We mould and assemble small household appliances and already sell docks, chargers and mop cloths for cleaning robots. We need a robot vacuum and mop of our own for flats with hard floors.

1. Volume: 60,000 a year. Our presses take pieces up to 350 mm across, and our moulds have straight slides but no collapsing cores. Assembly is by hand with screwdrivers and small presses.
2. Size: at most 90 mm high. It must turn on the spot between chair legs 400 mm apart; soft parts may touch them. At most 2.6 kg without water.
3. Vacuuming: 1,800 Pa of suction and room for 450 ml of dust. It must sweep at least 10 mm beyond its own widest side, to clean along skirting boards.
4. Mopping: 200 ml of water, spread over one charge, through our loop-backed cloths, 6 mm thick. The water must come off without tools.
5. Running: 2 hours on a charge at 15 W, on our 7.4 V system.
6. Travel: 0.25 m/s on the flat, and over door sills 8 mm high with edges sloping up to 20 degrees.
7. Safety: driving forward, it must stop at stairs and notice walls. It must register a touch at the front below 5 N, and notice when it is lifted.
8. Charging: on our dock, whose two contacts stand 81 mm apart, 41.5 mm behind the robot's nose, and press up on a surface about 16 mm over the floor; also from our 12 V adapter with a 5.5 x 2.1 mm plug.
9. Control: Wi-Fi, and our 38 kHz infrared remote.
10. Care: dust emptied without tools. The battery must be changeable with a screwdriver, and hair removable from whatever turns on the floor.

# The design

**What the floor and the battery dictate**

The energy need is 15 W x 2 h = 30 Wh. Four 18650 cells as 2S2P give 7.4 V x 4.4 Ah = 32.6 Wh. That leaves little spare, so every drive must earn its watts. The hardest moments for the running gear are a sill and a jammed wheel.

**Decisions**

1. **A round body that turns about its middle.** A square body 320 mm wide has a diagonal of 453 mm and would jam between legs 400 mm apart. The bumper has a radius of 160 mm and the drive axle lies 4.4 mm behind the centre. The farthest rigid point, the tank's tail, is then 181.6 mm from the turning axis, so the robot needs a circle of 363 mm.

2. **A plain suction mouth and two side brushes, with no brush roller.** The fan motor is rated at 10 W, so about 5 W remain for four small motors and the electronics. A roller would add a sixth motor and a place for hair to wind up, and hard floors don't need it. The brushes reach 79 mm from axes at x ±94, so they sweep to 173 mm, 13 mm beyond the body.

3. **Air runs straight from front to rear.** The order is mouth, bin, filters, blower and grille. A bin drawn out of the tail would have to pass the water tank, so it lifts out under a lid instead. In front of the filter it measures about 162 x 70 x 52 mm, or 590 ml. The sloping front and the finger wells take some 60 ml of that.

4. **A 54 mm impeller directly on a brushless motor.** At 18,000 rpm its rim runs at 51 m/s, and 1.2 x 51² gives a theoretical 3.1 kPa. The blower must turn 58 % of that into pressure to reach 1,800 Pa. The housing hangs in three rubber grommets, and foam gaskets close the joints.

5. **Four spur stages for each wheel.** Three of 12:36 and one of 12:28 make 63:1. The motor's 3.5 mN m becomes about 0.15 N m after losses, which is 4.4 N at a 68 mm tyre. Without one of the 12:36 stages the ratio is 21:1; a third of the push would remain, at three times the speed. At 80 rpm, for which the motor needs 5,040 of its 5,600 rpm, the robot runs at 0.28 m/s.
   - The motor bridge limits the current, and with it the torque, to 0.4 N m. The last mesh then carries 0.4 / 0.0112 = 36 N. On a face of 4.4 mm at module 0.8, with a form factor of 0.3, that is 34 MPa, about half of acetal's yield of some 65 MPa. At the rated 0.15 N m it is 13 MPa, against some 25 MPa for lasting loads.
   - Sintered bushes carry the axle, because the wheel overhangs the gear case.

6. **Wheels on sprung trailing arms.** On fixed axles a wheel would leave the floor whenever the nose or belly rides up. The arm is 52 mm long and swings 22 degrees, so the wheel can drop 19 mm. The spring pulls with 13.7 N on a lever of 20.6 mm, which gives 5.5 N at the wheel. I estimate that 7.2 N rest there, so the body stays down on its stops. The motor's sleeve is also the arm's pivot, so the end of the motor lead moves by less than 4 mm. A lug on the gear cover works a switch when the wheel drops.

7. **Water by gravity.** A pump would need power and contacts across a joint that the user opens every day. Two felt wicks pass an estimated 0.8 ml a minute each, or 192 ml in 2 hours. The tank slides on from the rear on two rails, and two sprung tongues of the chassis hold it. Seven hook pads lie 4 mm over the floor and squeeze a 6 mm cloth by a third.

8. **A floating bumper with eyes behind it.** It yields 4 mm. Two levers push it forward with 0.8 N each, and a light beam breaks after 1.7 mm. Three sensor holders, at the nose and at 58 degrees to each side, look down for stairs and out through red polycarbonate windows. Each LED and each phototransistor has its own tunnel, so that no pane mirrors one into the other.

9. **Ramps for sills.** The mouth, 8 mm over the floor, has a bevel up to 10.6 mm. The tank's front edge slopes from 5.5 to 11 mm, and the tail retainer has a slope of 25 degrees.

**Making it at 60,000 a year**

- **Housings, bin, blower and tank:** injection moulded ABS, with PC-ABS for the impeller and its shroud. Most walls lean 0.6 to 1 degree. Where cavity and core shut on each other over some height, they lean 3.5 degrees. Straight slides form the bumper's windows, the grille and the bin's ports.
- **Gears, levers and caster fork:** moulded acetal. The brush gearboxes are PA6.
- **Tyres, fill plug and drip inserts:** pressed in natural rubber and silicone.
- **Gaskets, wicks, filter layers and sensor panes:** die cut from sheet.
- **Charging pads:** stamped steel, nickel plated, with tabs folded over inside the chassis.
- **Bought:** motors, battery, Wi-Fi module, HEPA element, switches, jack, bushes, pins and screws.

**Leads that stay with the chassis**

- The main board lies over the battery, between the brush motors, with sockets along its edges. Without its Wi-Fi module the robot would hear only the infrared remote. The module's antenna lies 21 mm ahead of the battery, whose steel cans would weaken it.
- Rocker and jack sit on a panel screwed to the chassis, so no lead goes to the shell.
- Leads to the rear lie in floor channels between bin and wheel, gripped by ribs.

**Assembly**

1. Build the gearboxes, blower and sensor holders on the bench.
2. Fit pads, caster, sensors and inlet to the chassis, then brush drives, wheel modules, duct and blower.
3. Screw down switch panel and main board, and plug in the leads.
4. Lay bumper, lid and button on the shell, and screw the front panel over them.
5. Drop in the bin, lower the shell and drive six screws from below. Add the bumper strip and scraper.
6. Plug in the battery, close its cover, click on the brushes and slide on the welded tank.

For service, the brushes and caster pull off by hand, and the battery lies behind four screws. The rear two shell screws are reached with the tank off.

**Check against the brief**

| Need | Verdict |
|---|---|
| Pieces up to 350 mm, straight slides | met; the largest is 320 mm |
| Screwdrivers and small presses | missed for the tank and the impeller's shroud, which are welded; the buyer must agree to a welder, or both joints must change |
| Height 90 mm | met, 82 mm at the lid's finger lift |
| Turn within 400 mm | met, 363 mm |
| 2.6 kg | estimated 2.35 kg; to be weighed with leads and fitted boards |
| 1,800 Pa | to be tested |
| 450 ml of dust | room met, about 530 ml to the brim; how full it packs is to be tested |
| Sweep 10 mm beyond the side | met, 13 mm |
| 200 ml of water over a charge | missed, because the water runs on whenever the robot stands still; estimated 285 ml to the brim, and the wicks' flow is to be tested |
| 6 mm cloth; tank off without tools | cloth met; the pull, estimated at 45 N, to be tested |
| 2 h at 15 W | 32.6 Wh for 30 with a new pack; one that has lost 8 % falls short, so cells above 2.2 Ah are needed. To be tested with an aged pack and the real draw, as the four small motors alone deliver 5.2 W at rated torque |
| 0.25 m/s | met at 7.4 V, 0.28 m/s; to be tested with a nearly empty battery |
| 8 mm sills | to be tested |
| Stairs, walls, lifting | sensors provided; to be tested on dark floors |
| Touch below 5 N | about 1.8 N from the springs where the beams break; to be tested with friction |
| Dock, adapter | position met: pads 2 x 40.5 = 81 mm apart, 160 - 118.5 = 41.5 mm behind the nose and 16 mm up; plug met, 5.5 x 2.1 mm. The buyer must confirm that the dock gives 12 V, with plus on the robot's right pad |
| Wi-Fi, remote | places for infrared receivers provided behind the bumper's windows; the Wi-Fi module is on the main board; range to be tested |
| Care | dust and battery met; for hair, brushes and caster pull off, and the tail roller comes out after two screws. The drive wheels must be cleaned in place: their axles lie 34 - 17 = 17 mm inside the belly, and a wheel pulled out by its 19 mm brings its axle 2 mm outside. A thin hook must then reach it between wheel and gear case, at x 113 and 114.6, through a gap of 1.6 mm; to be tested with wound hair |

**Trade-offs, and what must change before release**

The model doesn't have the water valve required below yet.

- The drop sensors sit only in the front half, so reversing must be kept short. The controller must allow it only back over floor that the robot has just crossed, though it may then get stuck more often. The one exception is backing out of the dock, which must not stand near stairs.
- The caster fork is 7.5 mm over the floor, so a taller sill with a square edge stops it.
- At a standstill the water runs on, by an estimated 96 ml an hour. The tank should come off when the robot is parked. The water must be made to stop by itself whenever the robot stands still, by a valve that the chassis works without contacts to the tank; its room and power have yet to be worked out.
- The wheel wells aren't sealed. Walls and hoods only screen the boards from the tyres. The boards must therefore be lacquered, except on sockets, keys and optical parts, which isn't specified yet, and be splashed in a test with the battery connected.
- The rocker must be on for charging.
- Axles and stop lugs aren't made to be stood on. Their stress under a foot must be worked out, and whichever would break must be thickened.
- Low ribs and most screw posts stand on sharp roots, which a hard drop may find. They need radii, like the 0.5 mm on other ribs, before a drop test.

design.py (build123d, millimetres) builds the pieces and their assembly, and ends with product, the parts list, where each made piece names the folder of its shop programs. Its other words: bodies: what moves as one, the first standing still; joins: how the copies of a body hold; joints: a tree, each at 0 in the pose drawn; stops: copies that meet at the end of a range; couples: gears, screws, belts and cables; followers: pushed along until they touch; rolls: how it runs on the floor; springs: their two ends; cables: drawn only; order: each copy with the way it comes from, and how far; show: about six seconds of the product at work; along: threaded on before the wire is fixed; limbs: a latch, tab or flap that bends as part of its piece; yearly: how many are made in a year; spec: the ratings, loads, sizes and flows of such a product; drives: what moves each axis. Part 1 of 4:

FILE: design.py
"""Round robot vacuum and mop. The nose points to -y, the robot's left side to +x."""

from functools import cache
from math import acos, asin, atan2, cos, degrees, dist, hypot, radians, sin, sqrt, tan

from build123d import *


SIDES = (1, -1)  # left, right
DRAFT, LOW_DRAFT, SHUT_OFF = 1.0, 0.6, 3.5  # the last where the mould's halves shut on each other
WALL = 2.5
WALL_FILLET, THIN_FILLET, RIB_FILLET = 1.2, 0.7, 0.5  # inside corners of thick walls, of thin ones and of ribs

# Levels over the floor
BELLY, FLOOR = 17, 19.5
SEAM = 26
DECK_UNDER, DECK = 69.6, 72.2
LEDGE, DISC_EDGE, DISC_UNDER, TOP = 74.5, 75, 77.5, 80

# Round body
BODY_R, BODY_LIP_R = 158, 154.6
BOWL_X, BOWL_R = 146, 13.8  # the rounded lower edge of the rear half
NOSE_FLAT_R, NOSE_R = 141, 146.5
SKIRT_R = 149.3  # the wall behind the bumper
LAP = 28  # top of the chassis lip inside the shell
GAP_Y, GAP_SLANT, BUMPER_GAP = 1.5, 22, 6
SHELL_SCREWS = [(s * x, y) for x, y in ((60, -107), (143, 4), (80, 117)) for s in SIDES]
SHELL_SEAT = 42

# Self-tapping screws: pilot, clearance hole, boss
PILOT_22, CLEAR_22, BOSS_22 = 1.8, 2.5, 4.6
PILOT_26, CLEAR_26, BOSS_26 = 2.1, 2.9, 5.2
PILOT_29, CLEAR_29, BOSS_29 = 2.4, 3.3, 5.8
WASHER_T, GLUE = 0.5, 0.04

# Top
DISC_R, DISC_SEAM_Y, DISC_GAP = 145, -55.8, 0.6
TRIM_L, TRIM_W, TRIM_T = 257, 4.8, 1
BUTTON_Y, BUTTON_L, BUTTON_W = -113.5, 47, 17
KEYS = [(0, BUTTON_Y + s * 11.5) for s in SIDES]
KEY_W, KEY_BODY_H, KEY_H, KEY_D, KEY_TRAVEL = 6, 3.4, 5, 3.4, 0.35  # tactile switch 6 x 6 x 5
KEY_GAP, BUZZER_AT = 0.5, (31, -115)
BUTTON_TRAVEL = KEY_GAP + KEY_TRAVEL
HINGE_X, HINGE_Y, HINGE_Z, HINGE_D = 76, -66, 75.2, 4
NECK_R, NECK_W, NECK_T, NECK_BACK = 11.7, 26, 3.6, 0.9  # gooseneck, and the back of its leg from the pin's axis
LID_SEAT, LID_RIB_Z, LID_RIB_Y = 0.7, DECK + 0.6, -34
LID_STOP = DISC_SEAM_Y - HINGE_Y, DISC_UNDER + LID_SEAT - HINGE_Z  # the panel's bevelled edge, which the gooseneck meets
LID_OPEN = round(90 + degrees(atan2(LID_STOP[1], LID_STOP[0]) - asin(NECK_BACK / hypot(*LID_STOP))), 1)
MAGNET_AT = (30, 122)
PANEL_PEGS = [(s * 45, -125) for s in SIDES]
PANEL_SCREWS = PANEL_PEGS + [(s * (HINGE_X + t * (NECK_W / 2 + 7.5)), HINGE_Y + 4) for s in SIDES for t in SIDES]
PEG_D, PEG_SUNK = 5.4, 0.8

# Rear wall
GRILLE_ROWS = [(66, 41), (58, 36), (50, 31), (42, 26)]  # height, half length
GRILLE_W, GRILLE_RIB_X, GRILLE_LEAN = 3.4, 13.5, 32
GRILLE_SLANTS = [(48, 67), (57.5, 67), (67, 67), (76, 66), (80, 58), (84, 50)]  # top ends; two are open, the rest blind
GRILLE_FOOT = 42
ROCKER_ANGLE, ROCKER_FACE_R, ROCKER_Z, JACK_Z = 47, 153, 53, 36.2
RECESS_FLOOR = 30.4, 29.6  # at the rocker's face and at the wall's
SWITCH_PANEL_W, SWITCH_PANEL_Z, SWITCH_PANEL_TOP = 24.6, LAP + 0.2, 61.4
SWITCH_EARS = [(s * 16.5, 10 - ROCKER_FACE_R) for s in SIDES]
EXHAUST_X = 58.7  # side walls of the blower's room

# Bumper
BUMPER_R, BUMPER_LIP_R, BUMPER_WALL, BUMPER_TRAVEL = 160, 155.6, 2.4, 4
BUMPER_LEAN = 0.6  # from the seam up to the shoulder
BUMPER_FLANGE_R, BUMPER_RIB_ANGLE = 142, 38
STRIP_Z, STRIP_R, STRIP_SCREW_R = 21, 151, 155.8
STRIP_SCREW_ANGLES = [s * a for a in (15, 46.5, 82.5) for s in SIDES]
STRIP_BOSS_TOP = 37
WINDOW_Z, WINDOW_H, FRONT_WINDOW_L, SIDE_WINDOW_L, SIDE_WINDOW_ANGLE = 53.5, 16, 81, 68, 64.5
LEVER_AT, LEVER_Z, LEVER_H, LEVER_NOSE_X, LEVER_NOSE_R = (46, -130), 39, 5, 76, 3
LEVER_SPRING_X, LEVER_PAD_Y, LEVER_SEAT_Y = 58, -129, -117
BUMP_SENSOR_AT, BUMP_SENSOR_Z, BUMP_SENSOR_EAR = (45, -111), 28, 9.5

# Sensors behind the bumper
SENSOR_ANGLES, SENSOR_R, SENSOR_W, SENSOR_DEPTH = (0, 58, -58), 144, 27, 8
SENSOR_TOP, SENSOR_NOTCH_TOP, SENSOR_BOARD_T = 63.8, 64, 1.2
SENSOR_BOARD_W, DROP_BOARD_H, IR_BOARD_H, DROP_BOARD_Z = 23, 18, 22, 32
IR_BOARD_Z, SENSOR_SCREW_X = 52.5, 8.5
DROP_EYE_X, DROP_EYE_Z, WALL_EYE_X, WALL_EYE_Z = 4, 25.2, 8.2, 54.5
DIVIDER_T, PANE_T, TUBE_REACH = 1.4, 1, 6

# Wheel modules; a gear case is drawn with x along the arm and z along the axle
TYRE_D, TYRE_W, TYRE_X, RIM_D, TREAD, TREAD_ROWS = 68, 19, 94, 59, 1.4, 24
PIVOT_Y, PIVOT_Z, ARM, ARM_DROP = -47, 42, 52, 22
ARM_SLOPE = degrees(asin((PIVOT_Z - TYRE_D / 2) / ARM))
CASE_X, CASE_R, CASE_END_R, CASE_WALL, CASE_SEAM, CASE_ROOM = 116.4, 13, 14, 1.8, 9.5, 13.2
CASE_EARS = [(14, 15.9), (46, 16.5), (40, -16.4)]
SLEEVE_R, JOURNAL_R, JOURNAL_Z, SLEEVE_END, STUB_D = 14.9, 14, -26, -33, 6
SPRING_PEG, SPRING_PEG_D, SPRING_D, SPRING_POST_Y = (-2, 20.5), 5.2, 7.4, 34
SPRING_WIRE, GUARD_TOP = 1.1, 68.5
SPRING_X = CASE_X + SPRING_D / 2 + 0.1
SADDLE_X, SADDLE_W, CAP_SCREW = 87, 6, 19.5
BAR_X, BAR_W, BAR_T, BAR_Z, BAR_SCREW_YS = 135.2, 6.8, 3, 45.2, (-37, -6)
LUG_X, LUG_D, LIFT_SWITCH_X, LIFT_SWITCH_Y = 30, 5, 136, -18.3
WELL_X, WELL_Y, CASE_WELL_X, CASE_WELL_Y = (92.5, 115), (-39.5, 42), 132, 27.5
MOTOR_D, MOTOR_L, MOTOR_SCREW = 24.4, 30.8, 8.5  # 370 motor: two M3 at 17

# Spur gears: module, pinion teeth, wheel teeth
FINE, COARSE, PINION, WHEEL, AXLE_TEETH, BRUSH_TEETH = 0.5, 0.8, 12, 36, 28, 44
SHIFT, BACKLASH, GEAR_PIN_D, GEAR_GAP = 0.3, 0.1, 2, 0.3
# Faces widen with the torque: at the wheel's peak of 0.4 N m the last two stages bend their roots with 34 and 32 MPa, at 0.15 N m with 13
MOTOR_PINION_W, WHEEL_W, PINION_W, THIRD_W, BRUSH_W = 3, 2, 3.7, 3.2, 3
FINE_CENTRES = FINE * (PINION + WHEEL) / 2
WHEEL_SHAFTS = [(k * FINE_CENTRES, 0) for k in range(4)] + [(ARM, 0)]  # motor, three pins, axle
WHEEL_GEAR_ZS = [0.4 + below + k * GEAR_GAP for k, below in enumerate((0, WHEEL_W, 2 * WHEEL_W, 2 * WHEEL_W + THIRD_W))]
AXLE_D, AXLE_SQUARE, AXLE_SHOULDER, AXLE_END = 8, 5.6, TYRE_X + TYRE_W - CASE_X, -12
INNER_BUSH, OUTER_BUSH = (10, AXLE_D, 4), (9, 7, 3)  # outside, bore, length
BUSH_SEAT, BUSH_PLAY, PRESS = 2.9, 0.08, 0.03
INNER_BUSH_Z, OUTER_BUSH_Z = WHEEL_GEAR_ZS[2] - 0.3 - INNER_BUSH[2], CASE_ROOM + CASE_WALL - 1 - OUTER_BUSH[2]
AXLE_TOP = OUTER_BUSH_Z + OUTER_BUSH[2] - 0.6  # room for the gate's scar
SHAFT_D, SHAFT_FLAT = 2, 0.5  # motor shafts, 1.5 over the flat

# Side brushes; a gearbox is drawn about its brush, with x toward the robot's middle
BRUSH_X, BRUSH_Y, BRUSH_R, BRUSH_ANGLES = 94, -84, 79, (8, 40)
DOME_R, DOME_Z, HUB_WELL_D = 30, 14, 25
HUB_D, HUB_Z, HUB_TOP, HUB_ARM_R, HUB_STUB_R, POST = 22, 7, 13.3, 23, 16, 5
WAIST = (9.8, 11.4)  # of the post
BRUSH_MOTOR_X, BRUSH_PIN_ANGLE, BRUSH_MOTOR_SCREW = 23, 54, 8.5
BOX_Z, BOX_WALL, BOX_TOP, BOX_EAR_T = 19.7, 1.6, 31.4, 2
BOX_EARS = [(-12, -12), (35, -16), (14, 27)]
BRUSH_GEAR_ZS = [30.1 - k * (WHEEL_W + GEAR_GAP) for k in range(3)]  # top faces of the three wheels

# Underside
CASTER_Y, CASTER_WELL_R, CASTER_TRAIL, ROLLER_D, ROLLER_L = -114.5, 23, 9, 22, 21
CASTER_ROOF, CASTER_SOCKET_TOP, STEM_D, STEM_FOOT, STEM_TOP = 33, 44, 4, 24.4, 54.5
STEM_BORE, STEM_GROOVE, STEM_GROOVE_D, CLIP_R, CLIP_ARC, CLIP_BEAD = STEM_D + 0.16, (50.1, 51.9), 3.2, 3.5, 56, 0.32
CASTER_AXLE_D, CASTER_AXLE_L = 3, 35
PAD_X, PAD_Y, PAD_L, PAD_W, PAD_T, PAD_TAB = 40.5, -118.5, 20, 13, 0.3, 6
PLINTH_Z = 16
COVER_Y, COVER_L, COVER_W, COVER_T = -75.2, 110, 49.6, 2
COVER_SCREWS = [(s * 44, COVER_Y + t * 17.5) for s in SIDES for t in SIDES]
BATTERY_Y, BATTERY_L, BATTERY_W, BATTERY_ROOF = -70.6, 70, 36.8, 56.8
SOCKET_AT, SOCKET_Z, SOCKET_L, SOCKET_W = (-43.5, -75.2), 41, 9.6, 6  # the battery's plug
PLUG_ROOM = 8, 13.4  # from the plug's middle to the end and the sides of its pocket
INLET_Y, INLET_L, INLET_W = -37, 73, 22
INLET_Z, INLET_LIP, INLET_RAMP = 8, 1.3, 2.6  # 4 l/s pass under the mouth at 4.8 m/s
INLET_SCREWS = [(s * 40, -8.7) for s in SIDES]
INLET_EXIT_Y, PORT_L, PORT_H, INLET_PORT_Z, FAN_PORT_Z = -21.5, 62, 13, 48, 30
HOLDER_Y, HOLDER_W, HOLDER_Z, BLADE_T = -19, 10, 14, 1.2
HOLDER_SCREWS = [(0, HOLDER_Y), *[(s * x, y) for x, y in ((31.5, HOLDER_Y), (53.5, -32)) for s in SIDES]]

# Main board
BOARD_L, BOARD_W, BOARD_T, BOARD_Y, BOARD_Z = 104, 80, 1.6, -94, 60
BOARD_SCREWS = [(s * x, y) for x, y in ((44, -67.5), (29, -128)) for s in SIDES]
RADIO_AT = -24, -107  # ahead of the battery's steel; the board has no copper under the antenna

# Dust bin
BIN_X, BIN_FRONT, BIN_REAR, BIN_Z, BIN_TOP, BIN_WALL, BIN_CORNER = 83, -19.8, 71, FLOOR, 72.8, 2, 8
BIN_BEVEL_Y, BIN_BEVEL_Z = 6, 37
KNUCKLE_R, BIN_HINGE_X, BIN_HINGE_Y, BIN_PIN_D, BIN_PIN_L, BIN_LUG_W, BIN_OPEN = 2.5, 67, BIN_REAR + 3, 2, 16, 4, 135
BIN_CATCH, HOOK_Y, HOOK_W, HOOK_T, BARB, THUMB_TAB, HOOK_LIFT = 62.5, BIN_FRONT - 1.35, 24, 1.3, 0.7, 3.5, 6
BAY_PLAY, BAY_HINGE_PLAY, BAY_LATCH_PLAY, KERB_TOP, CHANNEL_X = 4, 8, 8.2, SEAM - 0.3, 86.9
FILTER_L, FILTER_H, FILTER_DEPTH, FILTER_FRONT = 92, 49, 14, 52.85
FILTER_TAB_W, FILTER_TAB_H, FILTER_TAB_L = 30, 14, 9
FLAP_T, FLAP_LAP, FLAP_TOP, FLAP_GLUED, FLAP_OPEN = 0.1, 2.5, 20, 4, 40
GASKET_T, GASKET_SET, RIM_GASKET_T, RIM_GASKET_SET = 3, 2.1, 2, 1.35  # foam, free and squeezed

# Blower
FAN_Y, FAN_D, FAN_EYE_D, FAN_WALL = 119, 54, 26, 1.6
VOLUTE_R, VOLUTE_STEP, CUTWATER_X, FAN_MOUTH = 29.6, 3.2, 23, 23
DUCT_TOP, FAN_Z, FAN_TOP, FAN_MOTOR_Z, BLADES = 40, 42.1, 55, 64.6, 11
FAN_LUGS = [(48, -12), (-42, -16), (-36, 20)]  # from the fan's axis
FAN_EARS = [(26, -34), (-38, 5), (18, 28.5)]
DUCT_SCREWS = [(41.5, 83), (-41.5, 83), (0, FAN_Y + 30)]
FAN_MOTOR_SCREW_R, GROMMET_Z, GROMMET_H, GROMMET_HOLE, WIDE_WASHER_T = 19, 40.1, 6, 8, 0.8
DUCT_Z = FLOOR + RIM_GASKET_SET

# Water tank
TANK_R, TANK_X, TANK_FRONT, TANK_TAIL, BULGE_R = 173, 155.5, 43, 186, 48
TANK_Z, TANK_FLOOR, TANK_SEAM, TANK_ROOF, TANK_TIP_Z, TANK_TOP, TANK_WALL = 5.5, 7.8, 14, 16.7, 27, 41, 2
TONGUE_X, TONGUE_Y, TONGUE_RAMP, SILL = 82, -2, 12, 11
CHAMBER_X, CHAMBER_Y = 122, 64
DRIPS = [((s * 57, 74), s * 24) for s in SIDES]
DRIP_L, DRIP_W = 12, 6
WICK_D, WICK_T = 4, 2
TANK_POSTS = [(s * 50, 106) for s in SIDES]
HOOK_PAD_L, HOOK_PAD_W, HOOK_PAD_T, HOOK_PAD_SUNK = 45, 15, 1.8, 0.3
HOOK_PADS = [((0, 156), 0), *[((s * x, y), -s * a) for x, y, a in ((120, 53, 0), (134, 88.5, 54), (79.5, 139, 30)) for s in SIDES]]
FILL_AT, FILL_D, VENT_AT = (6, 170), 10, (60, 155)
TAIL_Y, TAIL_D, TAIL_W, RETAINER_X, RETAINER_Y, RETAINER_Z = 176, 10, 6, 23.5, 164.5, 2.5
TAIL_SEAT, TAIL_SCREW_Z = 8, 5.7
TAIL_SCREWS = [(s * 14.5, 173) for s in SIDES]
RAIL_X, RAIL_Y, RAIL_L, RAIL_NECK, RAIL_HEAD = 66, 100, 22, 3, 9
RAIL_NOSE, RAIL_RISE, RAIL_FLARE, GATE_TOP = 7, 2.6, 9, 24.2
LATCH_X, LATCH_Y, LATCH_L, LATCH_W, LATCH_H, LATCH_LIFT = 101, 72, 23, 16, 2, 5.5


# ---------------------------------------------------------------- sketches and features

def polar(r, angle, origin=(0, 0)):
    return origin[0] + r * cos(radians(angle)), origin[1] + r * sin(radians(angle))


def from_nose(r, angle):
    return polar(r, angle - 90)


def facing(angle, r=0, z=0):
    """An upright plane that looks outward, so many degrees from the nose."""
    return Plane((*from_nose(r, angle), z), x_dir=(*polar(1, angle), 0), z_dir=(*from_nose(1, angle), 0))


def rect(w, h, r=0, at=(0, 0), turn=0):
    with BuildSketch() as s:
        with Locations(at):
            RectangleRounded(w, h, r, rotation=turn) if r else Rectangle(w, h, rotation=turn)
    return s.sketch


def span(x0, x1, y0, y1, r=0):
    return rect(abs(x1 - x0), abs(y1 - y0), r, ((x0 + x1) / 2, (y0 + y1) / 2))


def discs(d, *places):
    with BuildSketch() as s:
        with Locations(*(places or [(0, 0)])):
            Circle(d / 2)
    return s.sketch


def slot(length, width, at=(0, 0), turn=0):
    with BuildSketch() as s:
        with Locations(at):
            SlotOverall(length, width, rotation=turn)
    return s.sketch


def outline(*points):
    """A closed outline; a third number makes the side that ends there an arc of that radius, a second point a blend across that corner."""
    with BuildSketch() as s:
        with BuildLine():
            for a, b in zip(points, points[1:] + points[:1]):
                if len(b) == 4:
                    Bezier(a[:2], b[2:], b[:2])
                elif len(b) == 3:
                    RadiusArc(a[:2], b[:2], b[2])
                else:
                    Line(a[:2], b)
        make_face()
    face = s.sketch.face()
    return Sketch([face if face.normal_at().Z > 0 else -face])


def hull(*circles):
    """The belt round circles (x, y, r), given anticlockwise."""
    pairs = list(zip(circles, circles[1:] + circles[:1]))
    out = [degrees(atan2(b[1] - a[1], b[0] - a[0]) - acos((a[2] - b[2]) / dist(a[:2], b[:2]))) for a, b in pairs]
    with BuildSketch() as s:
        with BuildLine():
            for k, (a, b) in enumerate(pairs):
                ThreePointArc(*[polar(a[2], out[k - 1] + (out[k] - out[k - 1]) % 360 * f, a) for f in (0, 0.5, 1)])
                Line(polar(a[2], out[k], a), polar(b[2], out[k], b))
        make_face()
    return s.sketch


def grown(sketch, by):
    with BuildSketch() as s:
        add(sketch)
        offset(amount=by)
    return s.sketch


def rounded(sketch, r, where=lambda v: True):
    with BuildSketch() as s:
        add(sketch)
        fillet([v for v in s.vertices() if where(v)], r)
    return s.sketch


def both(sketch):
    """A sketch and its twin on the robot's other side."""
    with BuildSketch() as s:
        add(sketch)
        mirror(about=Plane.YZ)
    return s.sketch


def prism(sketch, z0, z1, draft=0, on=Plane.XY):
    """The sketch at z0, drawn to z1 and narrowing by the draft on the way."""
    solids = []
    for face in sketch.faces():
        solid = Solid.extrude(face.moved(Pos(0, 0, z0)), (0, 0, z1 - z0))
        if draft:
            walls = [f for f in solid.faces() if abs(f.normal_at().Z) < 0.01]
            solid = solid.draft(walls, Plane((0, 0, z0), z_dir=(0, 0, z1 - z0)), draft)
        solids.append(solid.moved(on.location))
    return Part(solids) if len(solids) > 1 else solids[0]


def pad(sketch, z0, z1, draft=0, on=Plane.XY):
    add(prism(sketch, z0, z1, draft, on))


def pocket(sketch, z0, z1, draft=0, on=Plane.XY):
    add(prism(sketch, z0, z1, draft, on), mode=Mode.SUBTRACT)


def eased(room, r, where):
    """A room or a wall with those of its edges rounded whose middle passes the test."""
    solid = room.solid()
    return solid.fillet(r, [edge for edge in solid.edges() if where(edge.position_at(0.5))])


def at_level(*levels):
    return lambda at: any(abs(at.Z - z) < 0.01 for z in levels)


def hollow(sketch, z0, z1, draft, r):
    """Pockets whose floors, at z1, meet their walls in a radius."""
    add([eased(room, r, at_level(z1)) for room in prism(sketch, z0, z1, draft).solids()], mode=Mode.SUBTRACT)


def inside_corners(part, where):
    """The edges along which two faces meet in a notch, if their middle passes the test."""
    faces = {}
    for face in part.faces():
        for edge in face.edges():
            faces.setdefault(edge, []).append(face)
    corners = []
    for edge, pair in faces.items():
        at = edge.position_at(0.5)
        if len(pair) == 2 and where(at):
            a, b = (face.normal_at(at) for face in pair)
            if a.dot(b) < 0.7 and pair[0].distance_to(at + (b - a * a.dot(b)).normalized() * 0.05) < 0.02:
                corners.append(edge)
    return corners


def posts(*rows):
    """Upright screw bosses, a row for each kind: places, root, top, depth of the pilot hole."""
    add([prism(discs(BOSS_26, *places), top, root, -LOW_DRAFT) for places, root, top, _ in rows])
    add([prism(discs(PILOT_26, *places), top, top - depth, LOW_DRAFT) for places, _, top, depth in rows], mode=Mode.SUBTRACT)


def bosses(places, root, top, d=BOSS_26, pilot=PILOT_26, depth=9, on=Plane.XY):
    """Screw bosses, d across at the top, with cored pilot holes."""
    pad(discs(d, *places), top, root, -LOW_DRAFT, on)
    pocket(discs(pilot, *places), top, top - depth * (1 if top > root else -1), LOW_DRAFT, on)


def turned(*points, at=(0, 0), arc=360, blend=None):
    """An outline (r, z) revolved about an upright axis; blend is a radius and a test for the corners that get it."""
    section = rounded(outline(*points), *blend) if blend else outline(*points)
    return Solid.revolve(section.face().moved(Plane.XZ.location), arc, Axis.Z).moved(Pos(*at))


def teeth(module, count, shift):
    """Involute teeth, 20 degrees, with round roots and one tooth on +x."""
    pitch = module * count / 2
    base, tip, root = pitch * cos(radians(20)), pitch + module * (0.95 + shift), pitch - module * (1.25 - shift)
    involute = lambda r: degrees(tan(acos(base / r)) - acos(base / r))
    half = 90 / count + degrees((shift * module * tan(radians(20)) - BACKLASH / 4) / pitch) + involute(pitch)
    foot, waist = max(base, root + 0.45 * module), root + 0.3 * module
    flank = [(r, half - involute(r)) for r in (foot, 0.6 * foot + 0.4 * tip, tip)]
    edges, step = [], 360 / count
    for k in range(count):
        up, down = ([polar(r, k * step + s * a) for r, a in flank] for s in (-1, 1))
        gap = [polar(waist, k * step - flank[0][1]), polar(waist, k * step + flank[0][1]), polar(waist, (k + 1) * step - flank[0][1])]
        edges += [Edge.make_line(gap[0], up[0]), Edge.make_three_point_arc(*up), Edge.make_line(up[2], down[2]),
                  Edge.make_three_point_arc(*down[::-1]), Edge.make_line(down[0], gap[1]), Edge.make_three_point_arc(gap[1], polar(root, (k + 0.5) * step), gap[2])]
    return Sketch([Face(Wire(edges))])


def mirrored(piece, plane):
    with BuildPart() as p:
        mirror(piece, about=plane)
    return p.part


# ---------------------------------------------------------------- outlines that several pieces share

def behind_gap(shift=0):
    """The plan behind the slanted ends of the rear wall."""
    y = lambda x: GAP_Y + shift + (x - BODY_R) * tan(radians(GAP_SLANT))
    return outline((-170, y(170)), (-130, y(130)), (130, y(130)), (170, y(170)), (170, 200), (-170, 200))


def bowl(grow, top, lean=0):
    """The rear half's underside, grown by so much."""
    r, side = BOWL_R + grow, BODY_R + grow
    z = BELLY + BOWL_R - sqrt(r ** 2 - (side - BOWL_X) ** 2)
    return turned((0, BELLY - grow), (BOWL_X, BELLY - grow), (side, z, -r), (side + lean, top), (0, top))


def nose(inset, top):
    """The front half's underside; its slope runs on downward to trim the brush domes."""
    slope = (NOSE_R - NOSE_FLAT_R) / (STRIP_Z - BELLY)
    return turned((0, 10), (NOSE_FLAT_R - slope * (BELLY - 10) - 1.5 * inset, 10), (NOSE_R - inset, STRIP_Z + inset * 0.45),
                  (NOSE_R - inset + 0.1, top), (0, top))


def rear_wall(inset=0):
    return turned((0, SEAM), (BODY_R - inset, SEAM), (BODY_R - 1 - inset, DECK_UNDER), (0, DECK_UNDER))


def lip_inside(r):
    """From the top of the rim's lip, r on its outside, down onto the ledge."""
    foot = r - 2.2
    return (r - 2, TOP), (foot + 0.2 * WALL_FILLET / (TOP - LEDGE), LEDGE + WALL_FILLET), (foot - WALL_FILLET, LEDGE, foot, LEDGE)


def bumper_r(z):
    return BUMPER_R - BUMPER_LEAN * (z - SEAM) / (DECK_UNDER - SEAM)


def arm_plane(side):
    slope = radians(ARM_SLOPE)
    return Plane((side * CASE_X, PIVOT_Y, PIVOT_Z), x_dir=(0, cos(slope), -sin(slope)), z_dir=(side, 0, 0))


def on_arm(x, y, drop=0):
    """(y, z) of a point of the gear case."""
    a = radians(ARM_SLOPE + drop)
    return PIVOT_Y + x * cos(a) + y * sin(a), PIVOT_Z - x * sin(a) + y * cos(a)


def on_box(side, x, y):
    """(x, y) of a point of a brush gearbox."""
    return side * (BRUSH_X - x), BRUSH_Y - y


def bin_plan(grow=0):
    return span(-BIN_X - grow, BIN_X + grow, BIN_FRONT - grow, BIN_REAR + grow, BIN_CORNER + grow)


def bay_plan(grow=0):
    """The bin's bay, with room for the cover's hinges behind and its latch in front."""
    x, hinges = BIN_X + 0.8 + grow, BIN_HINGE_X - 17 - grow
    plan = span(-x, x, BIN_FRONT - BAY_PLAY - grow, BIN_REAR + BAY_HINGE_PLAY + grow, BIN_CORNER + 0.8 + grow)
    plan = plan - span(-hinges, hinges, BIN_REAR + BAY_PLAY + grow, 100) + span(-HOOK_W / 2 - 2 - grow, HOOK_W / 2 + 2 + grow, BIN_FRONT - BAY_LATCH_PLAY - grow, 0)
    return rounded(plan, WALL_FILLET, lambda v: abs(v.X) < hinges + 1)


def bin_lean(z):
    return (BIN_TOP - z) * tan(radians(LOW_DRAFT))


ACROSS = Plane.YZ  # sketches in (y, z), drawn along x
LENGTHWISE = Plane.XZ  # sketches in (x, z), drawn along -y
ROCKER_PLANE, ROCKER_TURN = facing(180 + ROCKER_ANGLE), Rot(0, 0, 180 + ROCKER_ANGLE)
SWITCH_SCREWS = [tuple((ROCKER_TURN * Pos(*at)).position)[:2] for at in SWITCH_EARS]
SPRING_Y, SPRING_Z = on_arm(*SPRING_PEG)
SPRING_POST_TOP = SPRING_Z + SPRING_D / 2
LUG_Y = (BAR_Z - LUG_D / 2 - on_arm(LUG_X, 0)[1]) / cos(radians(ARM_SLOPE))
LIFT_SWITCH_TOP = on_arm(LUG_X, LUG_Y, ARM_DROP)[1] - LUG_D / 2 - 0.3
DROP_SLOPE = radians(ARM_SLOPE + ARM_DROP) + asin((CASE_END_R - CASE_R) / ARM)  # of the case's underside
DROP_STOP_Y = PIVOT_Y + (PIVOT_Z - FLOOR - CASE_R / cos(DROP_SLOPE)) / tan(DROP_SLOPE)
LEVER_NOSE = (LEVER_NOSE_X, -sqrt((bumper_r(LEVER_Z + LEVER_H / 2) - BUMPER_WALL - LEVER_NOSE_R - 0.03) ** 2 - LEVER_NOSE_X ** 2))
DUCT_FACE_Y = BIN_REAR - bin_lean(FAN_PORT_Z) + GASKET_SET
FAN_MOTOR_SCREWS = [polar(FAN_MOTOR_SCREW_R, a) for a in (90, 210, 330)]
STRIP_SCREWS = [from_nose(STRIP_SCREW_R, a) for a in STRIP_SCREW_ANGLES]
CAP_SCREWS = [(s * SADDLE_X, PIVOT_Y + t * CAP_SCREW) for s in SIDES for t in SIDES]
BAR_SCREWS = [(s * BAR_X, y) for s in SIDES for y in BAR_SCREW_YS]
BOX_SCREWS = [on_box(s, *e) for s in SIDES for e in BOX_EARS]
GROMMETS = [(x, FAN_Y + y) for x, y in FAN_LUGS]
BUMP_SENSOR_SCREWS = [(s * BUMP_SENSOR_AT[0], BUMP_SENSOR_AT[1] + BUMP_SENSOR_EAR) for s in SIDES]
LEVER_PIVOTS = [(s * LEVER_AT[0], LEVER_AT[1]) for s in SIDES]
SPRING_POSTS = [(s * SPRING_X, SPRING_POST_Y) for s in SIDES]
BRUSHES = [(s * BRUSH_X, BRUSH_Y) for s in SIDES]


def brush_shafts():
    """Motor, two pins and brush post of a brush gearbox."""
    motor, second = (BRUSH_MOTOR_X, 0), polar(FINE * (PINION + BRUSH_TEETH) / 2, BRUSH_PIN_ANGLE)
    toward = atan2(second[1], second[0] - motor[0]) - acos(dist(motor, second) / 2 / FINE_CENTRES)
    return [motor, polar(FINE_CENTRES, degrees(toward), motor), second, (0, 0)]


BRUSH_SHAFTS = brush_shafts()


# ---------------------------------------------------------------- chassis and its underside

def chassis_room(inset, top):
    """The inside of the tray, so far in from its outer skin."""
    lip = BODY_R - 1.6 * inset
    z = BELLY + BOWL_R - sqrt((BOWL_R - inset) ** 2 - (lip - BOWL_X) ** 2)
    rear = turned((0, BELLY + inset), (BOWL_X, BELLY + inset), (lip, z, inset - BOWL_R), (lip + 0.1, top), (0, top))
    front = nose(inset, top) & prism(discs(400), BELLY + inset, top)
    domes = [brush_dome(at, inset) & nose(inset, top) for at in BRUSHES]
    return front.fuse(rear & prism(behind_gap(1.6 * inset), 0, top, -LOW_DRAFT), *domes)


def brush_dome(at, inset=0):
    return turned((0, DOME_Z + inset), (13, DOME_Z + inset), (DOME_R, BELLY + inset, -90), (DOME_R, BELLY + inset + 1), (0, BELLY + inset + 1), at=at)


def sensor_plan(angle, grow, r):
    return rect(SENSOR_W + 2 * grow, SENSOR_DEPTH + 2 * grow, r, from_nose(SENSOR_R, angle), angle)


def wheel_well(grow=0):
    plan = span(WELL_X[0], WELL_X[1], *WELL_Y) + span(WELL_X[1] - 1, CASE_WELL_X, DROP_STOP_Y, CASE_WELL_Y)
    return both(grown(rounded(plan, 2), grow) if grow else rounded(plan, 2))


def battery_bay(grow=0):
    return rect(BATTERY_L + 1.2 + 2 * grow, BATTERY_W + 1.2 + 2 * grow, 2 + grow, (0, BATTERY_Y))


def plug_pocket(grow=0):
    """Room for a finger on each side of the battery's plug, and for the slack of its lead."""
    x, y = SOCKET_AT
    return span(x - PLUG_ROOM[0] - grow, -BATTERY_L / 2 + 3, y - PLUG_ROOM[1] - grow, y + PLUG_ROOM[1] + grow, 1 + grow)


def latch_tooth(grow=0):
    """Holds the tank at 42 degrees and lets it in at 27."""
    return outline((LATCH_Y - 3 - 2 * grow, BELLY), (LATCH_Y - 0.8 - grow, BELLY - LATCH_H - grow), (LATCH_Y + 0.8 + grow, BELLY - LATCH_H - grow), (LATCH_Y + 4.8 + 3 * grow, BELLY))


RAIL_FRONT, RAIL_END = RAIL_Y - RAIL_L / 2, RAIL_Y + RAIL_L / 2
GATE = RAIL_X - RAIL_HEAD / 2 - 0.5, RAIL_X + RAIL_HEAD / 2 + 0.5


def rail_ramps():
    """The floor thins toward each gate, so that it lifts a rail which comes in low."""
    side = outline((RAIL_END, FLOOR), (RAIL_END + RAIL_FLARE, BELLY + 0.8), (RAIL_END + RAIL_FLARE, FLOOR))
    return [prism(side, s * GATE[0], s * GATE[1], on=ACROSS) for s in SIDES]


def rail_gates():
    """The ways in for the tank's rails, under the rim."""
    return prism(both(span(*GATE, 134, 160)), GATE_TOP, BELLY - 1, -SHUT_OFF)


def clip_flanks():
    """What lies between the flanks of the caster's clips, which taper toward their tips."""
    (x0, y0), (x1, y1) = (polar(r, CLIP_ARC / 2) for r in (1.4, CLIP_R + 1))
    plan = both(outline((0, -y0), (x0, -y0), (x1, -y1), (x1, y1), (x0, y0), (0, y0))).moved(Pos(0, CASTER_Y))
    return prism(plan, STEM_GROOVE[1], CASTER_SOCKET_TOP, -SHUT_OFF)


def caster_clips():
    """Two fingers on the socket, whose beads lie in the stem's groove: about 30 N pull the caster out for cleaning."""
    r, (low, top) = STEM_D / 2, STEM_GROOVE
    return turned((STEM_BORE / 2, CASTER_SOCKET_TOP), (CLIP_R, CASTER_SOCKET_TOP), (CLIP_R - 0.1, top), (r + 0.2, top), (r - CLIP_BEAD, top - 0.5), (r - CLIP_BEAD, low + 0.9),
                  (r + 0.02, low + 0.1), at=(0, CASTER_Y)) & clip_flanks()


def cover_plan(grow=0):
    return rect(COVER_L + 2 * grow, COVER_W + 2 * grow, 4 + grow, (0, COVER_Y))

@cache
def make_chassis():
    with BuildPart() as p:
        # tray: nose, rear bowl with its lip, brush domes
        add(nose(0, LAP) & prism(discs(400), BELLY, LAP))
        add(bowl(0, SEAM) & prism(behind_gap(), SEAM, 0, DRAFT))
        add(prism(discs(2 * (BODY_R - WALL - 0.2)), SEAM - 1, LAP) & prism(behind_gap(WALL + 0.2), SEAM - 1, LAP))
        add([brush_dome(at) & nose(0, LAP) for at in BRUSHES])
        add(chassis_room(FLOOR - BELLY, LAP + 1), mode=Mode.SUBTRACT)
        pocket(discs(11.6, *BRUSHES), 10, FLOOR)
        pocket(discs(HUB_WELL_D, *BRUSHES), DOME_Z, DOME_Z + 0.6, 20)
        # battery bay with the seat of its cover, caster well
        pad(cover_plan(2), FLOOR - 1, FLOOR + COVER_T - 0.2)
        pad(battery_bay(2), FLOOR, BATTERY_ROOF + 2, LOW_DRAFT)
        pad(plug_pocket(2), FLOOR, SOCKET_Z, LOW_DRAFT)
        pad(discs(2 * CASTER_WELL_R + 3.6, (0, CASTER_Y)), FLOOR - 1, CASTER_ROOF + WALL, DRAFT)
        pad(discs(STEM_D + 4.4, (0, CASTER_Y)), CASTER_SOCKET_TOP, CASTER_ROOF, -DRAFT)
        fillet(inside_corners(p.part, lambda at: FLOOR + 1 < at.Z < FLOOR + COVER_T and abs(at.X) < COVER_L / 2 and abs(at.Y - COVER_Y) < 50), THIN_FILLET)
        pocket(cover_plan(0.2), BELLY, BELLY + COVER_T)
        hollow(battery_bay(), BELLY, BATTERY_ROOF, LOW_DRAFT, WALL_FILLET)
        hollow(discs(2 * CASTER_WELL_R, (0, CASTER_Y)), BELLY, CASTER_ROOF, DRAFT, WALL_FILLET)
        pad(discs(STEM_D + 5, (0, CASTER_Y)), CASTER_ROOF, CASTER_ROOF - 1)
        pocket(discs(STEM_BORE, (0, CASTER_Y)), CASTER_SOCKET_TOP, CASTER_ROOF - 1, -LOW_DRAFT)
        add(caster_clips())
        hollow(plug_pocket(), BELLY, SOCKET_Z - 2, LOW_DRAFT, THIN_FILLET)
        pocket(rect(SOCKET_L + 0.2, SOCKET_W + 0.2, 0, SOCKET_AT), SOCKET_Z - 2, SOCKET_Z)
        # plinths and tab slots of the charging pads
        pad(both(rect(28, 21, 3, (PAD_X, PAD_Y))), BELLY, PLINTH_Z, 30)
        for x in (PAD_X - PAD_L / 2, PAD_X + PAD_L / 2):
            pocket(both(rect(1.2, PAD_TAB + 0.6, 0, (x, PAD_Y))), PLINTH_Z, FLOOR)
        # sensor pockets
        for angle in SENSOR_ANGLES:
            pad(sensor_plan(angle, 1.7, 3), LAP, BELLY, DRAFT)
            add(prism(sensor_plan(angle, 1.75, 3), LAP, FLOOR - 1, -DRAFT) & nose(1, LAP))
            pocket(sensor_plan(angle, 0.15, 0), BELLY + 1.2, LAP, -LOW_DRAFT)
            pocket(sensor_plan(angle, -0.9, 1.5), BELLY - 5, FLOOR)
        # wheel wells, walls that keep the leads off the tyres, and the saddles that the gear cases swing in
        guard = span(WELL_X[0] - 2.3, WELL_X[0], PIVOT_Y + 22, WELL_Y[1] + 2.3) + span(WELL_X[0] - 2.3, SPRING_X, WELL_Y[1], WELL_Y[1] + 2.3)
        pad(both(rounded(guard, WALL_FILLET, lambda v: v.X < WELL_X[0] + 1 and v.Y > 0)), FLOOR, GUARD_TOP, LOW_DRAFT)
        fillet(inside_corners(p.part, lambda at: at_level(FLOOR)(at) and abs(abs(at.X) - WELL_X[0] + 2.3) < 0.1 and abs(at.Y) < WELL_Y[1]), THIN_FILLET)
        pad(both(span(SADDLE_X + 2, WELL_X[1] - 1.5, WELL_Y[0] - 2, WELL_Y[0] - 0.2)), FLOOR, PIVOT_Z - SLEEVE_R + 0.4, LOW_DRAFT)
        gusset = outline((SPRING_POST_Y, FLOOR), (56, FLOOR), (56, FLOOR + 8), (WELL_Y[1] + 3, SPRING_Z - 0.6), (SPRING_POST_Y, SPRING_Z - 0.6))  # the spring's eye rests on it
        add(prism(both(span(SPRING_X - 0.7, SPRING_X + 0.7, SPRING_POST_Y + 1, 56)), SPRING_Z, FLOOR, -LOW_DRAFT) & prism(gusset, -150, 150, on=ACROSS))
        pad(both(span(SADDLE_X + 0.6, SADDLE_X + 3, PIVOT_Y - CAP_SCREW, PIVOT_Y + CAP_SCREW)), PIVOT_Z, FLOOR, -LOW_DRAFT)
        fillet(inside_corners(p.part, lambda at: abs(abs(at.X) - SPRING_X) < 2 and WELL_Y[1] - 0.1 < at.Y < WELL_Y[1] + 2.4 and FLOOR + 1 < at.Z < SPRING_Z - 10), RIB_FILLET)
        footings = prism(both(rect(6.4, 18, 2, (SADDLE_X + 0.2, PIVOT_Y - CAP_SCREW + 5.9))), DOME_Z, FLOOR)
        add([footings & (brush_dome(at, 1) + prism(discs(2 * DOME_R + 4, at), BELLY + 1, FLOOR)) for at in BRUSHES])
        fillet(inside_corners(p.part, lambda at: at_level(FLOOR)(at) and abs(abs(at.X) - SADDLE_X) < 0.6 and abs(at.Y - PIVOT_Y) < 5), THIN_FILLET)
        pad(both(span(BAR_X - BAR_W / 2, BAR_X - 0.4, PIVOT_Y - 5.5, BAR_SCREW_YS[0])), BAR_Z, FLOOR, -LOW_DRAFT)
        for s in SIDES:
            pocket(discs(2 * JOURNAL_R + 0.4, (PIVOT_Y, PIVOT_Z)), s * (SADDLE_X - 1), s * (SADDLE_X + 5), on=ACROSS)
            pocket(slot(20, STUB_D + 0.4, (PIVOT_Y, PIVOT_Z + 10 - STUB_D / 2 - 0.2), 90), s * (BAR_X - 5), s * (BAR_X + 2), on=ACROSS)
        pad(both(rect(8, 16, 0, (LIFT_SWITCH_X, LIFT_SWITCH_Y))), FLOOR, FLOOR + 3)
        pocket(both(rect(5.95, 12.95, 0, (LIFT_SWITCH_X, LIFT_SWITCH_Y))), FLOOR, FLOOR + 3)
        pocket(wheel_well(), BELLY, FLOOR)
        # inlet opening, screws of inlet
        pocket(rect(INLET_L + 0.4, INLET_W + 0.4, 2, (0, INLET_Y)), BELLY, FLOOR)
        pocket(discs(CLEAR_26, *INLET_SCREWS), BELLY, FLOOR)
        pocket(discs(5.8, *INLET_SCREWS), BELLY, BELLY + 1)
        # wells of the shell's screws
        pad(discs(10.4, *SHELL_SCREWS), SHELL_SEAT, FLOOR - 1, -LOW_DRAFT)
        pocket(discs(7.6, *SHELL_SCREWS), BELLY, SHELL_SEAT - 2, LOW_DRAFT)
        pocket(discs(CLEAR_29, *SHELL_SCREWS), SHELL_SEAT - 2, SHELL_SEAT)
        # rests of the bumper levers, their springs and sensors
        pad(both(rect(9.2, 1.6, 0, BUMP_SENSOR_AT)), BUMP_SENSOR_Z + 1.8, FLOOR, -LOW_DRAFT)
        pocket(both(rect(6.2, 4, 0, BUMP_SENSOR_AT)), BUMP_SENSOR_Z, BUMP_SENSOR_Z + 2)
        pad(both(rect(4, 1.4, 0, (LEVER_AT[0] + 4.3, LEVER_AT[1] + 7))), LEVER_Z + LEVER_H, FLOOR, -LOW_DRAFT)  # stops the lever while the bumper is off
        pad(both(rect(8.6, 1.4, 0, LEVER_AT)), LEVER_Z - 0.1, FLOOR, -LOW_DRAFT)
        cradle = span(LEVER_SPRING_X - 4.4, LEVER_SPRING_X + 4.4, LEVER_SEAT_Y - 4, LEVER_SEAT_Y + 1.6) - span(LEVER_SPRING_X - 2.9, LEVER_SPRING_X + 2.9, LEVER_SEAT_Y - 5, LEVER_SEAT_Y)
        pad(both(cradle), LEVER_Z + LEVER_H + 1, FLOOR, -LOW_DRAFT)
        pad(both(span(LEVER_SPRING_X - 0.7, LEVER_SPRING_X + 0.7, LEVER_SEAT_Y - 4, LEVER_SEAT_Y + 1)), LEVER_Z - 0.1, FLOOR, -LOW_DRAFT)
        # seats of the blower's grommets, screw posts
        pad(Sketch() + [rect(10.4, 1.4, 0, at) + rect(1.4, 10.4, 0, at) for at in GROMMETS], GROMMET_Z, FLOOR - 0.5, -LOW_DRAFT)
        box_seat = BOX_TOP - BOX_EAR_T
        posts((COVER_SCREWS, FLOOR, FLOOR + 8.5, 9), (HOLDER_SCREWS, FLOOR, FLOOR + 5.5, 8), (CAP_SCREWS, FLOOR, PIVOT_Z, 7.5), (BAR_SCREWS, FLOOR, BAR_Z, 10),
              (SPRING_POSTS, FLOOR, SPRING_POST_TOP, 8.5), (BOARD_SCREWS[:1] + BOARD_SCREWS[2:], FLOOR, BOARD_Z, 7.5), (BOARD_SCREWS[1:2], SOCKET_Z - 1, BOARD_Z, 7.5),
              (SWITCH_SCREWS, FLOOR - 0.5, SWITCH_PANEL_Z, 7.5), (BOX_SCREWS[::3], DOME_Z + 2, box_seat, 9),
              (BOX_SCREWS[1:3] + BOX_SCREWS[4:], FLOOR - 0.5, box_seat, 9), (GROMMETS, FLOOR - 0.5, GROMMET_Z + GROMMET_H, 8.5), (DUCT_SCREWS, FLOOR - 0.5, FLOOR + 7.5, 7.2),
              (BUMP_SENSOR_SCREWS, FLOOR, BUMP_SENSOR_Z, 8), (LEVER_PIVOTS, FLOOR - 0.5, LEVER_Z + LEVER_H + 0.2, 8.5))
        # ribs across the rear floor, stops that place the bin
        ribs = span(74, 75.5, 87, 113) + span(74, 115, 87, 88.5) + span(112, 113.5, 46, 88) + span(112, 134, 55, 56.5)
        pad(both(ribs), FLOOR, FLOOR + 8, LOW_DRAFT)
        pad(both(rect(12, 1.6, 0, (65, BIN_REAR + 0.5))), FLOOR, FLOOR + 3)
        # kerbs under the shell's walls round the bin's bay and the blower's room, with a gap for the fan's lead
        kerb = bay_plan(1.4) - bay_plan(-0.3) - rect(INLET_L + 14.2, 20, 0, (0, BIN_FRONT - BAY_PLAY)) - rect(PORT_L + 11.4, 20, 0, (0, BIN_REAR))
        pad(kerb, FLOOR, KERB_TOP, LOW_DRAFT)
        room = both(span(EXHAUST_X - 0.8, EXHAUST_X + 0.8, BIN_REAR + BAY_HINGE_PLAY + 0.8, BODY_R)) - rect(4, 4.4, 0, (EXHAUST_X, BIN_REAR + BAY_HINGE_PLAY + 3))
        add(prism(room, FLOOR - 0.5, KERB_TOP, LOW_DRAFT) & bowl(-1.5, SEAM))
        # channels between kerb and wheel house, whose ribs grip the leads to the rear below the shell's walls
        grips = [span(CHANNEL_X + 1.7, WELL_X[0] - 1.5, y - 0.7, y + 0.7) for y in (-8, 22, 55)]
        pad(both(span(WELL_X[0] - 2.7, WELL_X[0] - 1.2, WELL_Y[1] + 1, 66) + grips), FLOOR, KERB_TOP, LOW_DRAFT)
        # slots for the tank's rails with their flared mouths, and the two latches that hold it
        left, right, mouth = RAIL_X - RAIL_NECK / 2 - 0.3, RAIL_X + RAIL_NECK / 2 + 0.3, RAIL_END + RAIL_FLARE
        pocket(both(outline((left, RAIL_FRONT), (right, RAIL_FRONT), (right, RAIL_END), (GATE[1], mouth), (GATE[0], mouth), (left, RAIL_END))), BELLY, FLOOR)
        pocket(both(span(*GATE, mouth, 135)), BELLY, LAP)
        add([*rail_ramps(), rail_gates()], mode=Mode.SUBTRACT)
        inner, outer = LATCH_X - LATCH_W / 2, LATCH_X + LATCH_W / 2
        pocket(both(span(inner - 1.5, outer + 1.5, LATCH_Y - LATCH_L, LATCH_Y + 6.3) - span(inner, outer, 0, LATCH_Y + 4.8)), BELLY, FLOOR)
        for s in SIDES:
            pad(latch_tooth(), s * inner, s * outer, on=ACROSS)
    return p.part


@cache
def make_battery_cover():
    with BuildPart() as p:
        pad(cover_plan() - discs(2 * CASTER_WELL_R + 0.4, (0, CASTER_Y)), BELLY, BELLY + COVER_T)
        pocket(discs(CLEAR_26, *COVER_SCREWS), BELLY, FLOOR)
        pocket(discs(5.8, *COVER_SCREWS), BELLY, BELLY + 0.8)
    return p.part


@cache
def make_battery_pad():
    with BuildPart() as p:
        pad(rect(BATTERY_L - 10, BATTERY_W - 8, 2), 0, 1.5)
    return p.part


def pad_section(folded):
    """A charging pad's section along its length: its tabs stand upright, or lie folded over the chassis floor."""
    x, z, top, reach = PAD_L / 2, PLINTH_Z, FLOOR, 2.4
    half = [(0, z - PAD_T), (x - PAD_T, z - PAD_T), (x + PAD_T, z + PAD_T, -2 * PAD_T)]
    if folded:
        half += [(x + PAD_T, top - PAD_T), (x - PAD_T, top + PAD_T, -2 * PAD_T), (x - reach, top + PAD_T), (x - reach, top), (x - PAD_T, top), (x, top - PAD_T, PAD_T)]
    else:
        half += [(x + PAD_T, top + reach), (x, top + reach)]
    return both(outline(*half, (x, z + PAD_T), (x - PAD_T, z, PAD_T), (0, z)))


@cache
def make_charging_pad(folded=True):
    with BuildPart() as p:
        pad(rect(PAD_L - 2 * PAD_T - 0.6, PAD_W, 2), PLINTH_Z - PAD_T, PLINTH_Z)
        pad(pad_section(folded), -PAD_TAB / 2, PAD_TAB / 2, on=LENGTHWISE)
    return p.part


def inlet_hood(inset):
    """The hood seen from the side: up from the mouth, then over to the bin."""
    front, top, r = INLET_Y - INLET_W / 2 + INLET_LIP + inset, INLET_PORT_Z + PORT_H / 2 + 3.5 - inset, 20 - inset
    return prism(outline((front, 0), (front + 0.6, top - r), (front + 0.6 + r, top, r), (0, top + 0.3), (0, 0)), -50, 50, on=ACROSS)


def inlet_throat():
    throat = prism(rect(INLET_L - 4.6, INLET_W - INLET_LIP - 4.2, 7.5, (0, INLET_Y + INLET_LIP / 2)), INLET_Z, 60, LOW_DRAFT) & inlet_hood(2)
    return eased(throat, THIN_FILLET, lambda at: at.Z > INLET_PORT_Z)


@cache
def make_inlet():
    front = INLET_Y - INLET_W / 2
    with BuildPart() as p:
        pad(rect(INLET_L, INLET_W, 2, (0, INLET_Y)), FLOOR, INLET_Z, LOW_DRAFT)
        pocket(outline((front, INLET_Z), (front + INLET_RAMP, INLET_Z), (front, INLET_Z + INLET_RAMP)), -INLET_L, INLET_L, on=ACROSS)  # rides up over sills
        pad(rect(INLET_L, INLET_W, 2, (0, INLET_Y)), FLOOR, FLOOR + 2)
        add(prism(rect(INLET_L - 0.6, INLET_W - INLET_LIP - 0.4, 8, (0, INLET_Y + INLET_LIP / 2)), FLOOR + 2, 60, LOW_DRAFT) & inlet_hood(0))
        fillet(inside_corners(p.part, lambda at: at_level(FLOOR + 2)(at) and at.Y < INLET_Y - 3), THIN_FILLET)
        add(prism(rect(PORT_L + 6, PORT_H + 6, 7, (0, INLET_PORT_Z)), -INLET_EXIT_Y, 10 - INLET_EXIT_Y, -DRAFT, LENGTHWISE) & inlet_hood(0))
        fillet(inside_corners(p.part, lambda at: INLET_PORT_Z - PORT_H < at.Z < INLET_PORT_Z), RIB_FILLET)
        pad(both(span(INLET_L / 2 - 1.5, INLET_SCREWS[0][0] + 3, INLET_Y - 4, INLET_SCREWS[0][1])), FLOOR, FLOOR + 2)
        bosses(INLET_SCREWS, FLOOR, FLOOR + 7.5, depth=8)
        add(inlet_throat(), mode=Mode.SUBTRACT)
        pocket(rect(PORT_L, PORT_H, 3, (0, INLET_PORT_Z)), -INLET_EXIT_Y, 10 - INLET_EXIT_Y, DRAFT, LENGTHWISE)
    return p.part


@cache
def make_scraper_holder():
    front, back, knee = HOLDER_Y - HOLDER_W / 2, HOLDER_Y + HOLDER_W / 2, INLET_L / 2 + 2
    wing = [(knee, front), (knee + 19, front - 19.5), (knee + 26, front - 12.5), (knee + 4, back)]
    with BuildPart() as p:
        plan = rounded(outline(*wing, *[(-x, y) for x, y in wing[::-1]]), 12, lambda v: v.Y > back - 1)
        pad(rounded(plan, 6, lambda v: abs(v.X) > knee + 25), BELLY, HOLDER_Z, 5)
        pad(both(outline((knee + 0.3, front + 0.2), (knee + 18.4, front - 18.4), (knee + 19.4, front - 17.4), (knee + 1.3, front + 1.2))), HOLDER_Z + 1, HOLDER_Z - 2)
        pocket(span(-INLET_L / 2 - 0.2, INLET_L / 2 + 0.2, front - 1, back - 1.4), BELLY - BLADE_T + 0.2, BELLY)
        pad(discs(4.6, *HOLDER_SCREWS[:3]), HOLDER_Z + 1, BELLY)  # collars that take the screws' force
        pocket(discs(CLEAR_26, *HOLDER_SCREWS), HOLDER_Z, BELLY)
        pocket(discs(5.6, *HOLDER_SCREWS), HOLDER_Z, HOLDER_Z + 0.8)
    return p.part


@cache
def make_scraper():
    front, back = HOLDER_Y - HOLDER_W / 2 - 0.1, HOLDER_Y + HOLDER_W / 2 - 1.6
    with BuildPart() as p:
        pad(outline((back, BELLY), (front - 1.5, BELLY), (front - 1.2, 0.3), (front - 0.4, 0.3), (front, BELLY - BLADE_T), (back, BELLY - BLADE_T)), -INLET_L / 2, INLET_L / 2, on=ACROSS)
        pocket(discs(4.7, *HOLDER_SCREWS[:3]), HOLDER_Z, BELLY)
    return p.part


# ---------------------------------------------------------------- caster, about its stem

def caster_dome(inset):
    r, top = CASTER_WELL_R - 1.5 - inset, CASTER_ROOF - 3 + inset
    return turned((0, 9 + inset), (6, 9 + inset), (r, 24.5, inset - 15.5), (r + 0.1, top), (0, top))


@cache
def make_caster_fork():
    axle_z, roof = ROLLER_D / 2, ROLLER_D + 1.2
    with BuildPart() as p:
        add(caster_dome(0))
        cheeks = prism(rect(36, 27, 11, (0, CASTER_TRAIL - 1)), 7.5, 25, -2) & prism(discs(2 * CASTER_WELL_R - 3.5), 7.5, 25, -LOW_DRAFT)
        add(cheeks)
        housing = prism(rect(ROLLER_L + 5, ROLLER_D + 6, 3, (0, CASTER_TRAIL)), 0, roof + 1.8, DRAFT)
        inside = prism(rect(32.4, 23.4, 9.2, (0, CASTER_TRAIL - 1)) & span(-20, 20, -20, CASTER_TRAIL), 9.5, 25, -2)
        add(caster_dome(2) + inside - housing - prism(rect(40, 8.4, 0, (0, CASTER_TRAIL)), 0, axle_z + 3.8, DRAFT), mode=Mode.SUBTRACT)
        pad(discs(STEM_D + 4.4), CASTER_ROOF - 1, roof + 1, -DRAFT)
        pocket(rect(ROLLER_L + 1, ROLLER_D + 12.4, 1.5, (0, CASTER_TRAIL + 5)), 7, roof, LOW_DRAFT)
        pocket(rect(ROLLER_L + 6.6, 5.5, 0, (0, CASTER_TRAIL)), 7, axle_z + 2.2, DRAFT)
        pocket(discs(CASTER_AXLE_D - 0.08, (CASTER_TRAIL, axle_z)), -25, 25, on=ACROSS)
        pocket(discs(STEM_D - 0.08), CASTER_ROOF, STEM_FOOT)
    return p.part


@cache
def make_caster_roller():
    r, half = ROLLER_D / 2, ROLLER_L / 2
    with BuildPart() as p:
        add(turned((1.6, 0), (1.75, -half), (3.6, -half), (3.75, -1), (r - 3.7, -1), (r - 3.55, 1 - half), (r - 2, 1 - half), (r - 2, half - 1, -23.56),
                   (r - 3.55, half - 1), (r - 3.7, 1), (3.75, 1), (3.6, half), (1.75, half)))
    return p.part


@cache
def make_caster_axle():  # knurled at one end
    r = CASTER_AXLE_D / 2
    with BuildPart() as p:
        add(turned((0, 0), (r - 0.3, 0), (r, 0.5), (r, CASTER_AXLE_L), (0, CASTER_AXLE_L)))
    return p.part


STEM_PROFILE = [(0, STEM_FOOT), (STEM_D / 2 - 0.4, STEM_FOOT), (STEM_D / 2, STEM_FOOT + 0.6), (STEM_D / 2, STEM_TOP - 1.2), (STEM_D / 2 - 0.6, STEM_TOP), (0, STEM_TOP)]


@cache
def make_caster_stem():
    """Its knurled foot is pressed to the bottom of the fork's bore; its groove snaps into the socket."""
    with BuildPart() as p:
        add(turned(*STEM_PROFILE))
        pocket(discs(STEM_D + 1) - discs(STEM_GROOVE_D), *STEM_GROOVE)
    return p.part


# ---------------------------------------------------------------- upper shell, lid, panel

def shell_room(inset, top):
    """The inside of the shell, so far in from its outer skin; top is the deck's level at that depth."""
    rear = turned((0, SEAM - 1), (BODY_R - inset, SEAM - 1), (BODY_R - 1.1 - inset, top + 2.3), (DISC_R - 5 + inset, top + 2.3), (DISC_R - 5.2 + inset, top), (0, top),
                  blend=(WALL_FILLET, lambda v: v.Y > top + 1))
    rear = eased(rear & prism(behind_gap(inset), SEAM - 1, TOP, LOW_DRAFT), THIN_FILLET, lambda at: hypot(at.X, at.Y) > DISC_R + 5 and SEAM < at.Z < DECK_UNDER)
    return eased(prism(discs(2 * (SKIRT_R - inset)), SEAM - 1, top, LOW_DRAFT), WALL_FILLET, at_level(top)) + rear


def slanted_slots(ends):
    slots = []
    for x, z in ends:
        length = (z - GRILLE_FOOT) / cos(radians(GRILLE_LEAN))
        slots.append(slot(length + GRILLE_W, GRILLE_W, polar(-length / 2, 90 - GRILLE_LEAN, (x, z)), 90 - GRILLE_LEAN))
    return both(Sketch() + slots)


def skirt_notches():
    """Openings behind the bumper for sensors and levers."""
    notches = [prism(rect(SENSOR_W + 4, 18, 0, from_nose(SENSOR_R + 3, a), a), SENSOR_NOTCH_TOP, SEAM - 1, -SHUT_OFF) for a in SENSOR_ANGLES]
    notches += [prism(rect(33, 15, 0, from_nose(SKIRT_R - 2, s * 25), s * 25), LEVER_Z + LEVER_H + 4, SEAM - 1, -SHUT_OFF) for s in SIDES]
    return notches + [prism(rect(27, 15, 0, from_nose(SKIRT_R - 2, s * 69), s * 69), BAR_Z + 6, SEAM - 1, -SHUT_OFF) for s in SIDES]


def bay_notches():
    """Openings in the bay's walls for the inlet and the fan duct."""
    return [prism(rect(INLET_L + 1.2, 15, 0, (0, BIN_FRONT - BAY_PLAY)), INLET_PORT_Z + PORT_H / 2 + 6, FLOOR, -SHUT_OFF),
            prism(rect(PORT_L + 11.4, 11, 0, (0, BIN_REAR + BAY_PLAY)), DUCT_TOP + 1, FLOOR, -SHUT_OFF)]


def switch_notch():
    """Open at the foot, so that the shell comes down over the switch panel; it runs on upward to thin the wall over the recess."""
    half, top = SWITCH_PANEL_W / 2 + 0.25, SWITCH_PANEL_TOP + 0.2
    notch = prism(span(-half, half, 4 - ROCKER_FACE_R, -BODY_R - 2), SEAM - 1, top, LOW_DRAFT)
    return (notch + prism(span(1 - half, half - 1, 3 - ROCKER_FACE_R, 1.1 - ROCKER_FACE_R), top, DECK_UNDER + 1.6, LOW_DRAFT)).moved(ROCKER_TURN)


def switch_openings():
    """For a KCD1 rocker and the jack."""
    return rect(19.2, 12.9, 0, (0, ROCKER_Z)) + rect(11.2, 9.2, 0, (0, JACK_Z))
